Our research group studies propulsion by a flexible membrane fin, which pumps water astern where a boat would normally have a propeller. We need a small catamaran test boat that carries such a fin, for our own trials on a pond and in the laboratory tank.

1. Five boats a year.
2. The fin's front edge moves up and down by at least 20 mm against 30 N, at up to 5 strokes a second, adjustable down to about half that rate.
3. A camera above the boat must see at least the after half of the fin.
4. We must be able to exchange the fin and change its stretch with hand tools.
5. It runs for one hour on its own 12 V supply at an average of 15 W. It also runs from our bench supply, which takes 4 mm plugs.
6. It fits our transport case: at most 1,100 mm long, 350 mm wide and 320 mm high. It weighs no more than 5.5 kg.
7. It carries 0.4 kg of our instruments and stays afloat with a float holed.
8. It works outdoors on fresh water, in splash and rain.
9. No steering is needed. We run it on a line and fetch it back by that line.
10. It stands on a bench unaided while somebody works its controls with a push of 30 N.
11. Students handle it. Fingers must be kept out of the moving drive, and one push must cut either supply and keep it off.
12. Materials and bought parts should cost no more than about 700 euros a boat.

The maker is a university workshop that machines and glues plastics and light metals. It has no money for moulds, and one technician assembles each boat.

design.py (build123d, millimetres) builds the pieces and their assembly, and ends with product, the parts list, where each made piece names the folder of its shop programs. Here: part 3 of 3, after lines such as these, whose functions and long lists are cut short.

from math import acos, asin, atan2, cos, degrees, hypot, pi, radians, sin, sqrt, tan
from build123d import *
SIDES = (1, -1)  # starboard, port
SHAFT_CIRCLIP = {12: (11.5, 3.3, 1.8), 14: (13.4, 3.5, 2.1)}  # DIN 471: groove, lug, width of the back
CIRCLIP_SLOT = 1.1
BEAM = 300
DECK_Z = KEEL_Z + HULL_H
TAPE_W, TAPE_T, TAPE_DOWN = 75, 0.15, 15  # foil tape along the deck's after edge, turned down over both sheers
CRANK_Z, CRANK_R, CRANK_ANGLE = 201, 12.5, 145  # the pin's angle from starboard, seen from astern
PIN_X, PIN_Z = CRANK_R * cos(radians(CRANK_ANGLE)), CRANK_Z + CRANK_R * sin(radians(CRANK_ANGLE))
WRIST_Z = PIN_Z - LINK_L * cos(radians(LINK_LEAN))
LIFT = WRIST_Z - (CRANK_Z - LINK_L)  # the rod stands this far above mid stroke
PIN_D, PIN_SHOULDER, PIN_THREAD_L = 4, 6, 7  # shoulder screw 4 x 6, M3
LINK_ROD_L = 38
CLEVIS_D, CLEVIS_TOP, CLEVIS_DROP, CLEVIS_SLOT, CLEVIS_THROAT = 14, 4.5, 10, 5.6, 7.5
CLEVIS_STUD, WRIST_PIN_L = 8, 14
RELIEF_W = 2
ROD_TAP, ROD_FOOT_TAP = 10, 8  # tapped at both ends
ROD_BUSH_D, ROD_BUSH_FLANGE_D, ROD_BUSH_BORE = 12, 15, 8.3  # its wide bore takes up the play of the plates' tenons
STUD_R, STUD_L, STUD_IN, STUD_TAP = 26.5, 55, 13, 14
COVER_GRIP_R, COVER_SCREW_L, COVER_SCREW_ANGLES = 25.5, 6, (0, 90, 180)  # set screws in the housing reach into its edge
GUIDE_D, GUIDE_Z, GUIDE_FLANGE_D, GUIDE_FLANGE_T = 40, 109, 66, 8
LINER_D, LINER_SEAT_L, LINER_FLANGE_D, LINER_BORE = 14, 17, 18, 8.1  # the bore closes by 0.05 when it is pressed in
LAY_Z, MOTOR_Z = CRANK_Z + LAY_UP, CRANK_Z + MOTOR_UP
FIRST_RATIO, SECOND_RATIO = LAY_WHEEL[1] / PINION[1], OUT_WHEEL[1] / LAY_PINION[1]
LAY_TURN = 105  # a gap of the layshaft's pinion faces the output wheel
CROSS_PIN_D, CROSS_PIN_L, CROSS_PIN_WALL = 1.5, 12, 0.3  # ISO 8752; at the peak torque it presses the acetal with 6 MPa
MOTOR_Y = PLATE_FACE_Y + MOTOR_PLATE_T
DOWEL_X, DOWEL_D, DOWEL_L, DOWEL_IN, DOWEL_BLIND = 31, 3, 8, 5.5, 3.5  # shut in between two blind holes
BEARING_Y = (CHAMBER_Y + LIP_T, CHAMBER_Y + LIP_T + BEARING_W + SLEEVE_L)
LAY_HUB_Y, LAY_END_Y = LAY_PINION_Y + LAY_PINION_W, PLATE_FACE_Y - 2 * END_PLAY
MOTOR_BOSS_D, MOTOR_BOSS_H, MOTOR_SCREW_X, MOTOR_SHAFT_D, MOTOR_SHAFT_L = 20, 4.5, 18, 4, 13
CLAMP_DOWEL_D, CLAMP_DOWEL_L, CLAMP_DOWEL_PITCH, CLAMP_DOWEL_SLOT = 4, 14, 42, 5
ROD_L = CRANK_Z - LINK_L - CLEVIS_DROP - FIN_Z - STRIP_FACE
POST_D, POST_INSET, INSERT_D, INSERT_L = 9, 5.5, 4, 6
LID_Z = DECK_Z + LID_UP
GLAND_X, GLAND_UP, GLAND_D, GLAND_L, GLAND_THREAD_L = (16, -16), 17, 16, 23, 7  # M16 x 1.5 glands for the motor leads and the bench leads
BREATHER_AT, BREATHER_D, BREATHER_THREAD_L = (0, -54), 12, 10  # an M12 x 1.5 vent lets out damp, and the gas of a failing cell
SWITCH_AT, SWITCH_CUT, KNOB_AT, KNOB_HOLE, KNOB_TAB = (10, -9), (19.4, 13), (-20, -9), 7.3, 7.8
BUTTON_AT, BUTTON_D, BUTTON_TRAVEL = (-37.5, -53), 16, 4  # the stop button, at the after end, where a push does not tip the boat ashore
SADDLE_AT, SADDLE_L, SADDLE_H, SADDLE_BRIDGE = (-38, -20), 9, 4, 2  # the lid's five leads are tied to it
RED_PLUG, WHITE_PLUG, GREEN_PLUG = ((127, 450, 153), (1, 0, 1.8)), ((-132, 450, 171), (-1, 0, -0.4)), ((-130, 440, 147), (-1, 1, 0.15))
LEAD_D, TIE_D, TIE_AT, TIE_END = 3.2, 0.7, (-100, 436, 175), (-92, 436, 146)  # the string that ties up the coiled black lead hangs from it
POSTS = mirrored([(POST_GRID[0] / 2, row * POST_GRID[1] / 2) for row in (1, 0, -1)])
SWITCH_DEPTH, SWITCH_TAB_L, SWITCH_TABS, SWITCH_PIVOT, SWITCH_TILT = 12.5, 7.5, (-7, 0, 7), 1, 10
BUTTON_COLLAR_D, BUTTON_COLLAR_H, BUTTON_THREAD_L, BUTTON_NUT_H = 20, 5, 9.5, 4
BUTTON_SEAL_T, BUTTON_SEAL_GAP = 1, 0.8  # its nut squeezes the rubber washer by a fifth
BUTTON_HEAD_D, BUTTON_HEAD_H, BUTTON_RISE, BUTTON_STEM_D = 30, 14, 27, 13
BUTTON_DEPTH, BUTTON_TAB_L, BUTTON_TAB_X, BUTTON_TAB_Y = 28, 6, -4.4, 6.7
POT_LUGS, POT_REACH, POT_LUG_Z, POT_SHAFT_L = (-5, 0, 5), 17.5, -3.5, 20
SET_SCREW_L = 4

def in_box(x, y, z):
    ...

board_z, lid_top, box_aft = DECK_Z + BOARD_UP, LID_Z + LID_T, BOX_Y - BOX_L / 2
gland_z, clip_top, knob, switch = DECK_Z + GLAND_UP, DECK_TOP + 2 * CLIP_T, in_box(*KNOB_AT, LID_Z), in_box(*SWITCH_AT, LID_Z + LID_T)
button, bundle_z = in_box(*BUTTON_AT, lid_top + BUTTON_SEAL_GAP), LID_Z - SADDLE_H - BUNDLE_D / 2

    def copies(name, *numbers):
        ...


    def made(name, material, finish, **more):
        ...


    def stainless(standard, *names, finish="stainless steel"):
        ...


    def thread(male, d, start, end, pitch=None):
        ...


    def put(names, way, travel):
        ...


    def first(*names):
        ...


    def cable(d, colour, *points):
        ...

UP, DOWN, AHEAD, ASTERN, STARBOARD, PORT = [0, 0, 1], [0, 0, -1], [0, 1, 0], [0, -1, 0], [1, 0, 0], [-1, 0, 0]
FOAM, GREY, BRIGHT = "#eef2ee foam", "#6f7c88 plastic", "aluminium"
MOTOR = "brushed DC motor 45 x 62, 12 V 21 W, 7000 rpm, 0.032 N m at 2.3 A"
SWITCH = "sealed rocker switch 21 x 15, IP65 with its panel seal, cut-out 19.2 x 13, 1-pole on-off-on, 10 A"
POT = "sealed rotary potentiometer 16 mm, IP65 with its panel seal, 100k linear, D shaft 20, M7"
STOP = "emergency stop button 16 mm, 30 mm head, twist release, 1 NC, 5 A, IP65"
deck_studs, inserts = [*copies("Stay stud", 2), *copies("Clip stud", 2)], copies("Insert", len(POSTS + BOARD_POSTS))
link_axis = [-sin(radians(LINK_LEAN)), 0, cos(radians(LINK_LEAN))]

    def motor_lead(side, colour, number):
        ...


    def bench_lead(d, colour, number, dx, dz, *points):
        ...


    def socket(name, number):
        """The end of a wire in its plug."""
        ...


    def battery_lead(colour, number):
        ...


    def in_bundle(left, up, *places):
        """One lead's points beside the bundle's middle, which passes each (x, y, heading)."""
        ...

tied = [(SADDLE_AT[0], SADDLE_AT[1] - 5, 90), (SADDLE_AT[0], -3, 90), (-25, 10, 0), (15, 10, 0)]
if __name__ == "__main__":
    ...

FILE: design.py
    def switch_tab(number):
        return in_box(SWITCH_AT[0] + SWITCH_TABS[number - 1], SWITCH_AT[1] - 2, lid_top - SWITCH_DEPTH - SWITCH_TAB_L + 2), ASTERN

    def stop_tab(end, way):
        return in_box(BUTTON_AT[0] + BUTTON_TAB_X, BUTTON_AT[1] + end * BUTTON_TAB_Y, button[2] - BUTTON_DEPTH - BUTTON_TAB_L + 2), way

    def power_lead(number, left, up, *start):
        (x, y, z), _ = end = socket("switch", number)
        return cable(2.2, "red", *start, *in_bundle(left, up, *tied, (26, 10, 0), (40, -6, 270), (44, -49, 270), (33, -60, 180), (22, -49, 90)),
                     ((x - 5, y - 6, z + 10 + 1.5 * number), (1, 1.5, -0.7)), end)

    def selector_lead(number, left, up):
        return power_lead(number, left, up, switch_tab(number), (in_box(-10, -34 - 1.5 * number, LID_Z - 10), PORT), (in_box(-26, -35 - 1.5 * number, bundle_z + up), PORT))

    def knob_lead(number, colour, left):
        """From the wiper or the clockwise end, so that clockwise is faster."""
        x, y, z = KNOB_AT[0] + POT_LUGS[number], KNOB_AT[1] - POT_REACH, LID_Z + POT_LUG_Z
        (socket_x, socket_y, socket_z), _ = end = socket("knob", number)
        turn = (x - SADDLE_AT[0] + left) / 2
        return cable(1.4, colour, (in_box(x, y, z), ASTERN), (in_box(x - turn, y - turn, z - 2.5), (-1, 0, -0.3)), *in_bundle(left, -1, *tied),
                     (in_box(22, 10 + left, bundle_z - 8), DOWN), (in_box(15, 10 + left, bundle_z - 15), PORT), (in_box(-24, 10 + left, bundle_z - 12), PORT),
                     ((socket_x, socket_y + 7, socket_z + 5 + 2 * number), ASTERN), end)

    product = {
        "name": "Small catamaran surface vessel, a foam test boat with a crank-driven membrane fin",
        "yearly": 5,
        "pieces": {
            # The floats are routed from the shop's rigid closed-cell foam of 0.15 g/cm3, where a hot wire would cut a lighter one
            **made("Starboard hull", "foam", FOAM), **made("Port hull", "foam", FOAM), **made("Centre block", "foam", FOAM),
            **made("Deck", "aluminium 5052-H32", BRIGHT),
            **made("Starboard rail", "aluminium 6063-T6", BRIGHT), **made("Port rail", "aluminium 6063-T6", BRIGHT),
            **made("Starboard stay", "aluminium 5052-H32", BRIGHT), **made("Port stay", "aluminium 5052-H32", BRIGHT),
            **made("Side wall", "PC", "clear"), **made("Top plate", "PC", "clear"), **made("Upper plate", "PC", "clear"), **made("Lower plate", "PC", "clear"),
            **made("Fin membrane", "rubber NR", "#d9d0bc rubber"),
            **made("Edge tube", "aluminium 6063-T6", BRIGHT), **made("Tube clamp", "aluminium 6061-T6", "anodised aluminium"),
            **made("Clamp strip", "aluminium 5052-H32", "#3a4044 anodised aluminium"),
            **made("Crank housing", "PVC", GREY), **made("Bearing carrier", "PVC", GREY), **made("Motor plate", "aluminium 6061-T6", "#7b859c anodised aluminium"),
            **made("Gear guard", "PC", "clear"), **made("Mouth cover", "PC", "clear"), **made("Inlet grille", "PC", "clear"),
            **made("Guide boss", "PVC", "#5c6068 plastic"), **made("Guide bush", "acetal (POM)", "black plastic"),
            **made("Rod bush", "acetal (POM)", "#8c9094 plastic"),
            **made("Bearing sleeve", "aluminium 6061-T6", BRIGHT), **made("Bearing spacer", "aluminium 6061-T6", BRIGHT),
            **made("Crank web", "aluminium 6061-T6", "#3c3c44 anodised aluminium"),
            **made("Crankshaft", "stainless steel 303", "stainless steel"), **made("Layshaft", "stainless steel 420", "stainless steel"),
            **made("Output wheel", "stainless steel 420", "stainless steel"), **made("Motor pinion", "brass C360", "brass"),
            **made("Layshaft wheel", "acetal (POM)", "white plastic"),
            **made("Link eye", "stainless steel 303", "stainless steel"), **made("Link bush", "phosphor bronze", "bronze"),
            **made("Clevis", "brass C360", "brass", threads=[thread(True, 5, [0, 0, -CLEVIS_DROP - RELIEF_W], [0, 0, -CLEVIS_DROP - CLEVIS_STUD])]),
            **made("Push rod", "stainless steel 303", "stainless steel",
                   threads=[thread(False, 5, [0, 0, ROD_L], [0, 0, ROD_L - ROD_TAP]), thread(False, 4, [0, 0, 0], [0, 0, ROD_FOOT_TAP])]),
            **made("Splash box", "ASA", "#4a4f55 plastic"), **made("Box lid", "ASA", "#4a4f55 plastic"),
            **made("Lid gasket", "foam", "black foam"), **made("Battery pad", "foam", "black foam"),  # from sheets of soft closed-cell EPDM sponge, not from the floats' blocks
            **made("Controller board", "FR4", "green"),

            "Motor": {"bought": MOTOR, "material": "steel", "finish": "zinc steel", "inside": "black plastic", "grams": 360,
                      "threads": [thread(False, 4, [side * MOTOR_SCREW_X, 0, 0], [side * MOTOR_SCREW_X, 0, -6]) for side in SIDES]},
            "Motor shaft": {"bought": MOTOR, "material": "steel", "finish": "steel", "grams": 3},
            "Motor capacitor": {"bought": "ceramic disc capacitor 100 nF 50 V, for suppression", "material": "ceramic", "finish": "#c88a3a plastic", "grams": 0.4},
            "Battery": {"bought": "NiMH battery pack 12 V 2 Ah, 10 x AA, with leads and a keyed JST VH plug", "material": "steel", "finish": "#24458c plastic", "grams": 280},
            "Switch housing": {"bought": SWITCH, "material": "pa66", "finish": "black plastic", "grams": 3},
            "Switch rocker": {"bought": SWITCH, "material": "pa66", "finish": "black plastic", "grams": 1},
            "Stop button body": {"bought": STOP, "material": "pa6", "finish": "yellow plastic", "grams": 5, "threads": [thread(True, BUTTON_D, [0, 0, -0.5], [0, 0, -BUTTON_THREAD_L], 1)]},
            "Stop button head": {"bought": STOP, "material": "pa6", "finish": "red plastic", "grams": 6},
            "Stop button nut": {"bought": STOP, "material": "pa6", "finish": "grey plastic", "grams": 1.5, "threads": [thread(False, BUTTON_D, [0, 0, 0], [0, 0, BUTTON_NUT_H], 1)]},
            "Stop button seal": {"bought": f"rubber sealing washer {BUTTON_D} x {BUTTON_COLLAR_D} x {BUTTON_SEAL_T}, EPDM", "material": "rubber EPDM", "finish": "black rubber", "grams": 0.15},
            "Stop button contacts": {"bought": STOP, "material": "pa6", "finish": "grey plastic", "grams": 5},
            "Switch plug": {"bought": "keyed plug JST VHR-3N with three crimp contacts SVH-21T, 10 A", "material": "pa66", "finish": "natural white nylon", "grams": 1.2},
            "Knob plug": {"bought": "keyed plug JST XHP-2 with two crimp contacts SXH-001T", "material": "pa66", "finish": "natural white nylon", "grams": 0.3},
            "Cable tie": {"bought": "cable tie 2.5 x 100, nylon, 80 N", "material": "pa66", "finish": "natural white nylon", "grams": 0.3, "flexible": True},
            "Potentiometer body": {"bought": POT, "material": "zinc steel", "finish": "zinc steel", "grams": 6.5, "threads": [thread(True, 7, [0, 0, 1], [0, 0, 7], 0.75)]},
            "Potentiometer shaft": {"bought": POT, "material": "aluminium", "finish": "aluminium", "grams": 1.6},
            "Potentiometer nut": {"bought": "panel nut M7 x 0.75", "material": "nickel brass", "finish": "nickel", "grams": 0.8, "threads": [thread(False, 7, [0, 0, 0], [0, 0, 2.5], 0.75)]},
            "Speed knob": {"bought": "control knob for shaft 6 mm D, 15 x 16, black", "material": "abs", "finish": "black plastic", "grams": 1.9},
            "Cable gland": {"bought": "cable gland M16 x 1.5, nylon, IP68, with a multi-hole seal", "material": "pa6", "finish": "black plastic", "grams": 6,
                            "threads": [thread(True, GLAND_D, [0, 0, 0], [0, 0, -GLAND_THREAD_L], 1.5)]},
            "Gland nut": {"bought": "gland lock nut M16 x 1.5, nylon", "material": "pa6", "finish": "black plastic", "grams": 1.2,
                          "threads": [thread(False, GLAND_D, [0, 0, 0], [0, 0, 5], 1.5)]},

            "Breather": {"bought": "screw-in membrane vent M12 x 1.5, nylon, IP68, with its O-ring", "material": "pa6", "finish": "black plastic", "grams": 2,
                         "threads": [thread(True, BREATHER_D, [0, 0, 0], [0, 0, -BREATHER_THREAD_L], 1.5)]},
            "Breather nut": {"bought": "gland lock nut M12 x 1.5, nylon", "material": "pa6", "finish": "black plastic", "grams": 0.8,
                             "threads": [thread(False, BREATHER_D, [0, 0, 0], [0, 0, 5], 1.5)]},
            "Cable clip": {"bought": "nylon P-clip 5 mm, 10 wide, M4, black", "material": "pa6", "finish": "black plastic", "grams": 0.6, "flexible": True},
            **{f"{colour} plug": {"bought": f"insulated 4 mm plug, {colour.lower()}", "material": "pvc", "finish": finish, "grams": 3}
               for colour, finish in (("Red", "#a02a20 plastic"), ("White", "white plastic"), ("Green", "#2c6a48 plastic"))},
            "Deck tape": {"bought": f"self-adhesive aluminium foil tape {TAPE_W} x {TAPE_T}", "material": "aluminium", "finish": BRIGHT, "grams": 10, "flexible": True},
            "Bearing outer ring": {"bought": "BEARING 625-2RS", "material": "stainless steel 440C", "finish": "stainless steel"},
            "Bearing inner ring": {"bought": "BEARING 625-2RS", "material": "stainless steel 440C", "finish": "stainless steel"},
            "Circlip": {"bought": "bore circlip DIN 472 16 x 1, groove 16.8 x 1.1", "material": "stainless spring steel", "finish": "stainless steel", "grams": 0.6},
            "Layshaft bush": {"bought": "sintered bronze bush 4 x 8 x 4", "material": "sintered bronze SINT-A50, oil-soaked", "finish": "bronze", "grams": 1.0},
            **{name: {"bought": f"shaft circlip DIN 471 {d} x 1, groove {SHAFT_CIRCLIP[d][0]} x {CIRCLIP_SLOT}", "material": "stainless spring steel", "finish": "stainless steel", "grams": grams}
               for name, d, grams in (("Rod bush circlip", ROD_BUSH_D, 0.5), ("Guide bush circlip", LINER_D, 0.65))},
            "Thrust washer": {"bought": "ptfe washer M4, 4.3 x 9 x 0.8", "material": "ptfe", "finish": "#55575c plastic", "grams": 0.1},  # graphite-filled
            "Crank pin": {"bought": "shoulder screw 4 x 6, M3, stainless, with thread lock", "material": "stainless steel A2", "finish": "stainless steel", "grams": 1.7,
                          "threads": [thread(True, 3, [0, 0, 0], [0, 0, -PIN_THREAD_L])]},
            "Cross pin": {"bought": f"slotted spring pin ISO 8752 {CROSS_PIN_D} x {CROSS_PIN_L}, heavy duty, stainless", "material": "stainless spring steel", "finish": "stainless steel",
                          "grams": 0.1, "flexible": True},
            "Insert": {"bought": f"INSERT M3x{INSERT_L}"},
            **stainless(f"ROD M5x{STUD_L}", "Housing stud"), **stainless(f"ROD M4x{LINK_ROD_L}", "Link rod"),
            **stainless(f"ISO2338 {DOWEL_D}x{DOWEL_L}", "Dowel"), **stainless(f"ISO2338 {PIN_D}x{WRIST_PIN_L}", "Wrist pin"),
            **stainless(f"ISO2338 {CLAMP_DOWEL_D}x{CLAMP_DOWEL_L}", "Tube clamp dowel"),
            **stainless("STUD M3x10", "Stay stud"), **stainless("STUD M4x10", "Clip stud"), **stainless("CLINCH M4", "Clinch nut"),
            # What shakes and has no lock nut is set in a thread lock that is safe on plastics: set screws, clevis, and the screws of the drive, fin, walls, grille and tubes.
            **stainless(f"ISO4026 M3x{SET_SCREW_L}", "Set screw"), **stainless(f"ISO4026 M3x{COVER_SCREW_L}", "Cover screw"),
            **stainless("ISO7380 M3x6", "Board screw"), **stainless("ISO7380 M3x10", "Deck screw", "Clamp screw", "Box screw", "Lid screw", "Guard screw"),
            **stainless("ISO7380 M3x16", "Case screw"), **stainless("ISO7380 M3x12", "Tube screw", "Grille screw"),
            **stainless("ISO4017 M4x12", "Wall screw"),  # a flat spanner reaches it between wall and hull
            **stainless("ISO7045 M4x10", "Motor screw", "Rod screw"), **stainless("ISO7045 M4x30", "Tube clamp screw"),
            **stainless("ISO7045 M4x10", "Oil plug", finish="blackened steel"), **stainless("ISO7045 M4x20", "Carrier screw", finish="blackened steel"),
            **stainless("ISO10511 M3", "Stay nut", "Rail nut", "Clamp nut"), **stainless("ISO10511 M4", "Clip nut", "Tube clamp nut"),
            **stainless("ISO7040 M5", "Stud lock nut"),
            **stainless("ISO4035 M4", "Link nut"), **stainless("ISO4032 M5", "Stud nut"),
            **stainless("ISO7089 M4", "Wall washer", "Clip washer", "Tube clamp washer", "Clamp spacer"), **stainless("ISO7089 M5", "Stud washer"),
            **stainless("ISO7089 M3", "Guard washer", "Grille washer"),
        },
        "bodies": {
            "frame": ["Deck-1"],
            "crank": ["Crankshaft-1", "Crank web-1", "Output wheel-1", "Crank pin-1", "Thrust washer-1", "Bearing spacer-1", *copies("Set screw", 2), *copies("Bearing inner ring", 2)],
            "layshaft": ["Layshaft-1", "Layshaft wheel-1", "Cross pin-1"],
            "rotor": ["Motor shaft-1", "Motor pinion-1"],
            "link": ["Link rod-1", *copies("Link eye", 2), *copies("Link bush", 2), *copies("Link nut", 2)],
            "rod": ["Push rod-1", "Clevis-1", "Wrist pin-1", "Rod screw-1", *copies("Clamp strip", 2), *copies("Clamp spacer", 3), *copies("Clamp screw", 2), *copies("Clamp nut", 2)],
            "rocker": ["Switch rocker-1"],
            "button": ["Stop button head-1"],
            "knob": ["Potentiometer shaft-1", "Speed knob-1"],
        },
        "joins": [
            *[[foam, "Deck-1", "glue"] for foam in ("Starboard hull-1", "Port hull-1", "Centre block-1")],  # an elastic, solvent-free glue
            *[[f"{plate} plate-1", wall, "glue"] for plate in ("Top", "Upper", "Lower") for wall in copies("Side wall", 2)],
            *[["Fin membrane-1", tube, "glue"] for tube in copies("Edge tube", 2)],
            *[[clamp, tube, "clamp"] for clamp, tube in zip(copies("Tube clamp", 2), copies("Edge tube", 2))],
            *[[f"Tube clamp dowel-{n}", f"Tube clamp-{(n + 1) // 2}", "press"] for n in (1, 2, 3, 4)],
            *[["Deck tape-1", under, "glue"] for under in ("Deck-1", "Starboard hull-1", "Port hull-1")],
            *[[name, "Deck-1", "press"] for name in deck_studs],
            *[[name, rail_name, "press"] for name, rail_name in zip(copies("Clinch nut", 4), 2 * ["Starboard rail-1", "Port rail-1"])],
            ["Rod bush-1", "Upper plate-1", "press"], ["Guide bush-1", "Guide boss-1", "press"],
            *[[f"{name} bush circlip-1", f"{name} bush-1", "snap"] for name in ("Rod", "Guide")],
            *[[name, "Bearing carrier-1", "press"] for name in (*copies("Bearing outer ring", 2), *copies("Dowel", 2), "Layshaft bush-1")],
            *[[name, "Crankshaft-1", "press"] for name in copies("Bearing inner ring", 2)],  # a light fit; the two hubs hold rings and spacer endwise
            ["Circlip-1", "Bearing carrier-1", "snap"], ["Layshaft bush-2", "Motor plate-1", "press"],
            ["Motor pinion-1", "Motor shaft-1", "press"], ["Motor capacitor-1", "Motor-1", "solder"],
            *[["Cross pin-1", name, "press"] for name in ("Layshaft-1", "Layshaft wheel-1")],
            *[[f"Link bush-{n}", f"Link eye-{n}", "press"] for n in (1, 2)], ["Wrist pin-1", "Clevis-1", "press"],
            *[[name, "Splash box-1", "press"] for name in inserts],  # knurled, and melted in with a hot iron
            ["Battery pad-1", "Box lid-1", "glue"], ["Switch housing-1", "Box lid-1", "snap"], ["Speed knob-1", "Potentiometer shaft-1", "press"],
            ["Cable tie-1", "Box lid-1", "tie"],
        ],
        "joints": [
            {"name": "crank", "type": "hinge", "on": "frame", "moves": "crank", "at": [0, BEARING_Y[1], CRANK_Z], "axis": AHEAD},
            {"name": "layshaft", "type": "hinge", "on": "frame", "moves": "layshaft", "at": [0, LAY_HUB_Y, LAY_Z], "axis": AHEAD},
            {"name": "motor", "type": "hinge", "on": "frame", "moves": "rotor", "at": [0, MOTOR_Y, MOTOR_Z], "axis": AHEAD},
            {"name": "crank pin", "type": "hinge", "on": "crank", "moves": "link", "at": [PIN_X, 0, PIN_Z], "axis": AHEAD},
            {"name": "fin heave", "type": "slide", "on": "frame", "moves": "rod", "at": [0, 0, GUIDE_Z], "axis": UP, "range": [-CRANK_R - LIFT, CRANK_R - LIFT]},
            {"name": "main switch", "type": "hinge", "on": "frame", "moves": "rocker", "at": [*switch[:2], lid_top + SWITCH_PIVOT], "axis": AHEAD, "range": [-SWITCH_TILT, SWITCH_TILT],
             "holds_by": ["Switch rocker-1", "Switch housing-1"]},
            {"name": "stop button", "type": "slide", "on": "frame", "moves": "button", "at": [*button[:2], button[2] + BUTTON_RISE], "axis": DOWN, "range": [0, BUTTON_TRAVEL],
             "holds_by": ["Stop button head-1", "Stop button body-1"]},
            {"name": "speed knob", "type": "hinge", "on": "frame", "moves": "knob", "at": list(knob), "axis": DOWN, "range": [0, 300],
             "holds_by": ["Potentiometer shaft-1", "Potentiometer body-1"]},
        ],
        "loops": [{"between": ["link", "rod"], "at": [0, 0, WRIST_Z], "axis": AHEAD}],
        "couples": [
            {"follows": "layshaft", "drive": "crank", "ratio": -SECOND_RATIO, "between": ["Layshaft-1", "Output wheel-1"]},
            {"follows": "motor", "drive": "layshaft", "ratio": -FIRST_RATIO, "between": ["Motor pinion-1", "Layshaft wheel-1"]},
        ],
        "slings": [["Fin membrane-1", "frame", "rod"]],  # the rubber bends and stretches in a wave, and never stops the rod
        # 0.032 N m x 21 x 0.8 gives 0.54 N m at the crank, and the board's limit of 4 A gives 1 N m; 6300 rpm of the motor are 5 strokes a second.
        "drives": [{"joint": "crank", "by": ["Motor-1", "Motor shaft-1"], "rated": 0.5, "peak": 1.0, "speed": 1800}],
        "balances": True,  # it floats; ashore it stands on the walls of its channel
        # Supply: 12 V from the battery, 2 Ah, which is charged off the boat, or from the shore through the loose red and black leads. Each has its slow 5 A fuse.
        # The main switch takes battery, neither or shore. The latching stop button lies in series with its common tab, and cuts either supply ahead of
        # the MOSFET against reversed leads and the board's 12 V rail. Both reach the board by three leads of 0.75 mm2 on a JST VH plug.
        # Motor: 2.3 A rated, from the board's MOSFET by two leads of 0.75 mm2. The board holds it to 4 A, and after a few seconds over 3 A or under 9.3 V
        # shuts it off until the supply has been switched off. Speed knob: two leads on a JST XH plug set the timer's pause, so that a broken lead
        # or a pulled plug stops the motor. The loose green lead gives the duty signal to a meter.
        "cables": [
            motor_lead(1, "red", 2), motor_lead(-1, "black", 1),
            battery_lead("red", 1), battery_lead("black", 2), selector_lead(1, -1.1, 0.7), selector_lead(3, 1.1, 0.7),
            cable(2.2, "red", switch_tab(2), (in_box(SWITCH_AT[0], -42, LID_Z - 18), ASTERN), (in_box(-8, -66, LID_Z - 15), PORT), (in_box(-30, -67, LID_Z - 28), (-1, 0, -0.3)), stop_tab(-1, (-1, 1, 0))),
            power_lead(2, 0, -1.2, stop_tab(1, (0, 1, 0.3)), (in_box(-40, -36, LID_Z - 19), (0, 0.4, 1))),
            knob_lead(1, "blue", -1.8), knob_lead(2, "white", 1.8),
            bench_lead(LEAD_D, "#a02a20", 3, 1.6, -1.3, ((20, 475, 164), (1, -0.5, 0)), ((58, 450, 155), (1, 0, -0.5)), ((98, 440, DECK_Z + 2), STARBOARD), RED_PLUG),
            bench_lead(LEAD_D, "black", 2, -0.4, 1.7, ((-40, 480, 178), (-1, -1, 1)), ((-103, 450, 204), PORT), ((-141, 450, 191), DOWN), ((-105, 466, 178), (1, 0, -0.1)),
                       ((-68, 452, 176), ASTERN), ((-86, 436, 175), PORT), (TIE_AT, PORT), WHITE_PLUG),
            bench_lead(2.2, "#2c6a48", 1, -2.4, -0.8, ((-45, 470, 149), (-1, -1, 0)), ((-104, 436, DECK_Z + 1.5), PORT), GREEN_PLUG),
            cable(TIE_D, "#8a8c90", (TIE_AT, (1, 0, -3)), (TIE_END, (1, 0, -5))),
        ],
        "order": [
            {"group": "upper plate", "steps": [first("Upper plate-1"), put("Rod bush-1", UP, 20), put("Rod bush circlip-1", DOWN, 10)]},
            *[{"group": f"{name} wall", "steps": [
                first(f"Tube clamp-{n}"), put(copies("Tube clamp dowel", 2 * n - 1, 2 * n), inside, 15), put(f"Side wall-{n}", inside, 15),
                put(copies("Tube clamp screw", 2 * n - 1, 2 * n), outside, 35), put(copies("Tube clamp washer", 2 * n - 1, 2 * n), inside, 15),
                put(copies("Tube clamp nut", 2 * n - 1, 2 * n), inside, 15)]} for name, n, outside, inside in (("starboard", 1, STARBOARD, PORT), ("port", 2, PORT, STARBOARD))],
            {"group": "guide", "steps": [first("Guide boss-1"), put("Guide bush-1", UP, 70), put("Guide bush circlip-1", DOWN, 10)]},
            {"group": "push rod", "steps": [
                first("Link eye-2"), put("Link bush-2", AHEAD, 12), put("Link rod-1", link_axis, 20), put("Link nut-2", link_axis, 40), put("Link nut-1", link_axis, 20),
                put("Link eye-1", link_axis, 20), put("Link bush-1", AHEAD, 12), put("Clevis-1", DOWN, 25), put("Wrist pin-1", ASTERN, 20), put("Push rod-1", DOWN, 20)]},
            {"group": "crank", "steps": [first("Crank web-1"), put("Crankshaft-1", ASTERN, 55), put("Set screw-1", DOWN, 15)]},
            {"group": "layshaft", "steps": [first("Layshaft-1"), put("Layshaft wheel-1", AHEAD, 25), put("Cross pin-1", [cos(radians(LAY_TURN)), 0, sin(radians(LAY_TURN))], 25)]},
            {"group": "motor", "steps": [
                first("Motor plate-1"), put("Layshaft bush-2", ASTERN, 12), put(["Motor-1", "Motor shaft-1"], AHEAD, 25), put(copies("Motor screw", 2), ASTERN, 20),
                put("Motor pinion-1", ASTERN, 20), put("Motor capacitor-1", AHEAD, 15)]},
            {"group": "drive", "steps": [
                first("Bearing carrier-1"), put(["Bearing outer ring-1", "Bearing inner ring-1"], AHEAD, 45), put("Bearing sleeve-1", AHEAD, 40), put("Bearing spacer-1", AHEAD, 40),
                put(["Bearing outer ring-2", "Bearing inner ring-2"], AHEAD, 35), put("Circlip-1", AHEAD, 30), put(["Layshaft bush-1", *copies("Dowel", 2)], AHEAD, 30),
                put("Crank housing-1", ASTERN, 25), put([*copies("Carrier screw", 4), "Oil plug-1"], ASTERN, 80),
                put("@crank", ASTERN, 95),  # against a tube on the forward inner ring
                put("Output wheel-1", AHEAD, 30), put("Set screw-2", DOWN, 40), put("@layshaft", AHEAD, 30), put("@motor", AHEAD, 25), put(copies("Case screw", 3, 4), AHEAD, 25),
                {"put": ["Gear guard-1"], "path": [[0, 0, 3], [0, -4, 0], [0, 0, 30]]},  # its foot slides in under the motor's screws
                put(copies("Guard washer", 2), UP, 40), put(copies("Guard screw", 2), UP, 50),
                put(copies("Housing stud", 4), DOWN, 20), put(copies("Stud nut", 4), DOWN, 50)]},
            {"group": "fin", "steps": [
                first(*copies("Edge tube", 2)), {"put": ["Fin membrane-1"], "in_place": "wound"},  # the tubes lie in a jig, 114 apart
                put("Clamp strip-2", DOWN, 25), put(copies("Clamp spacer", 3), UP, 15), put("Clamp strip-1", UP, 15),
                put(copies("Clamp screw", 2), UP, 20), put(copies("Clamp nut", 2), DOWN, 25)]},
            {"group": "starboard rail", "steps": [first("Starboard rail-1"), put(copies("Clinch nut", 1, 3), PORT, 10)]},
            {"group": "port rail", "steps": [first("Port rail-1"), put(copies("Clinch nut", 2, 4), STARBOARD, 10)]},
            {"group": "deck", "steps": [first("Deck-1"), put(deck_studs, DOWN, 15),
                                        put("@starboard rail", DOWN, 20), put("@port rail", DOWN, 20), put(copies("Deck screw", 4), UP, 20), put(copies("Rail nut", 4), DOWN, 30)]},
            {"group": "lid", "steps": [
                first("Box lid-1"), put(["Switch housing-1", "Switch rocker-1"], UP, 30), put(["Potentiometer body-1", "Potentiometer shaft-1"], DOWN, 30),
                put("Potentiometer nut-1", UP, 25), put("Speed knob-1", UP, 25), put("Battery pad-1", DOWN, 20),
                put("Breather-1", UP, 20), put("Breather nut-1", DOWN, 20),
                put("Stop button seal-1", UP, 10), put(["Stop button body-1", "Stop button head-1"], UP, 20), put("Stop button nut-1", DOWN, 20), put("Stop button contacts-1", DOWN, 20),
                {"put": ["Cable tie-1"], "in_place": "tied"}]},
            first("Top plate-1"), put("@guide", DOWN, 25), put("@push rod", UP, 135),
            put(copies("Stud washer", 4), UP, 30), put("@drive", UP, 110),
            put(copies("Stud washer", 5, 6, 7, 8), DOWN, 35), put(copies("Stud lock nut", 4), DOWN, 35),
            put("Thrust washer-1", ASTERN, 50), put("Crank pin-1", ASTERN, 60),
            put("Mouth cover-1", ASTERN, 40), put("Cover screw-1", STARBOARD, 20), put("Cover screw-2", UP, 20), put("Cover screw-3", PORT, 20),
            # The channel is bonded round the rod, which is the gauge for its bushes until the cement has set.
            put("@upper plate", DOWN, 30), put("@port wall", PORT, 20), put("Lower plate-1", STARBOARD, 20), put("@starboard wall", STARBOARD, 20),
            put("@fin", ASTERN, 280), put("Rod screw-1", DOWN, 60), put("Tube screw-1", STARBOARD, 30), put("Tube screw-2", PORT, 30),
            put("@deck", UP, 25),
            put(copies("Wall washer", 1, 3), STARBOARD, 15), put(copies("Wall screw", 1, 3), STARBOARD, 20),
            put(copies("Wall washer", 2, 4), PORT, 15), put(copies("Wall screw", 2, 4), PORT, 20),
            put(["Centre block-1", "Starboard hull-1", "Port hull-1"], DOWN, 150), put("Deck tape-1", UP, 30),
            put("Inlet grille-1", DOWN, 80),  # after the block, which comes up past its place
            put(copies("Grille washer", 1, 2), STARBOARD, 15), put(copies("Grille screw", 1, 2), STARBOARD, 25),
            put(copies("Grille washer", 3, 4), PORT, 15), put(copies("Grille screw", 3, 4), PORT, 25),
            {"put": ["Starboard stay-1"], "path": [[0, 0, 9], [130, 0, 0]]}, {"put": ["Port stay-1"], "path": [[0, 0, 9], [-130, 0, 0]]},
            put(copies("Stay nut", 2), UP, 15), put(copies("Case screw", 2), AHEAD, 25),
            put("Splash box-1", UP, 20), put(copies("Box screw", 4), UP, 55), put(copies("Rail nut", 5, 6, 7, 8), DOWN, 30),
            put(inserts, UP, 50), put(copies("Cable gland", 2), ASTERN, 15),
            {"put": copies("Gland nut", 2), "path": [[0, 6.5, 0], [0, 0, 45]]},
            put(["Controller board-1", "Battery-1"], UP, 50), put(copies("Board screw", 4), UP, 50), put(["Switch plug-1", "Knob plug-1"], UP, 40),
            put(copies("Cable clip", 2), UP, 20), put(copies("Clip washer", 2), UP, 20), put(copies("Clip nut", 2), UP, 20),
            put("Lid gasket-1", UP, 15), put("@lid", UP, 45), put(copies("Lid screw", len(POSTS)), UP, 15),
            put(["Red plug-1", "White plug-1", "Green plug-1"], UP, 20),
        ],
        "show": [
            {"move": {"main switch": SWITCH_TILT}, "seconds": 0.4},
            {"move": {"speed knob": 120, "crank": 360}, "seconds": 1.6},
            {"move": {"crank": 1800}, "seconds": 4, "steady": True},
            {"move": {"stop button": BUTTON_TRAVEL}, "seconds": 0.3},
        ],
        "spec": {
            "grams": 5000,
            "size": [BEAM, None, None], "volts": 12, "watts": 15, "run_hours": 1, "use": "outdoor, wet",
            "loads": [{"joint": "fin heave", "newtons": 30}],
        },
    }
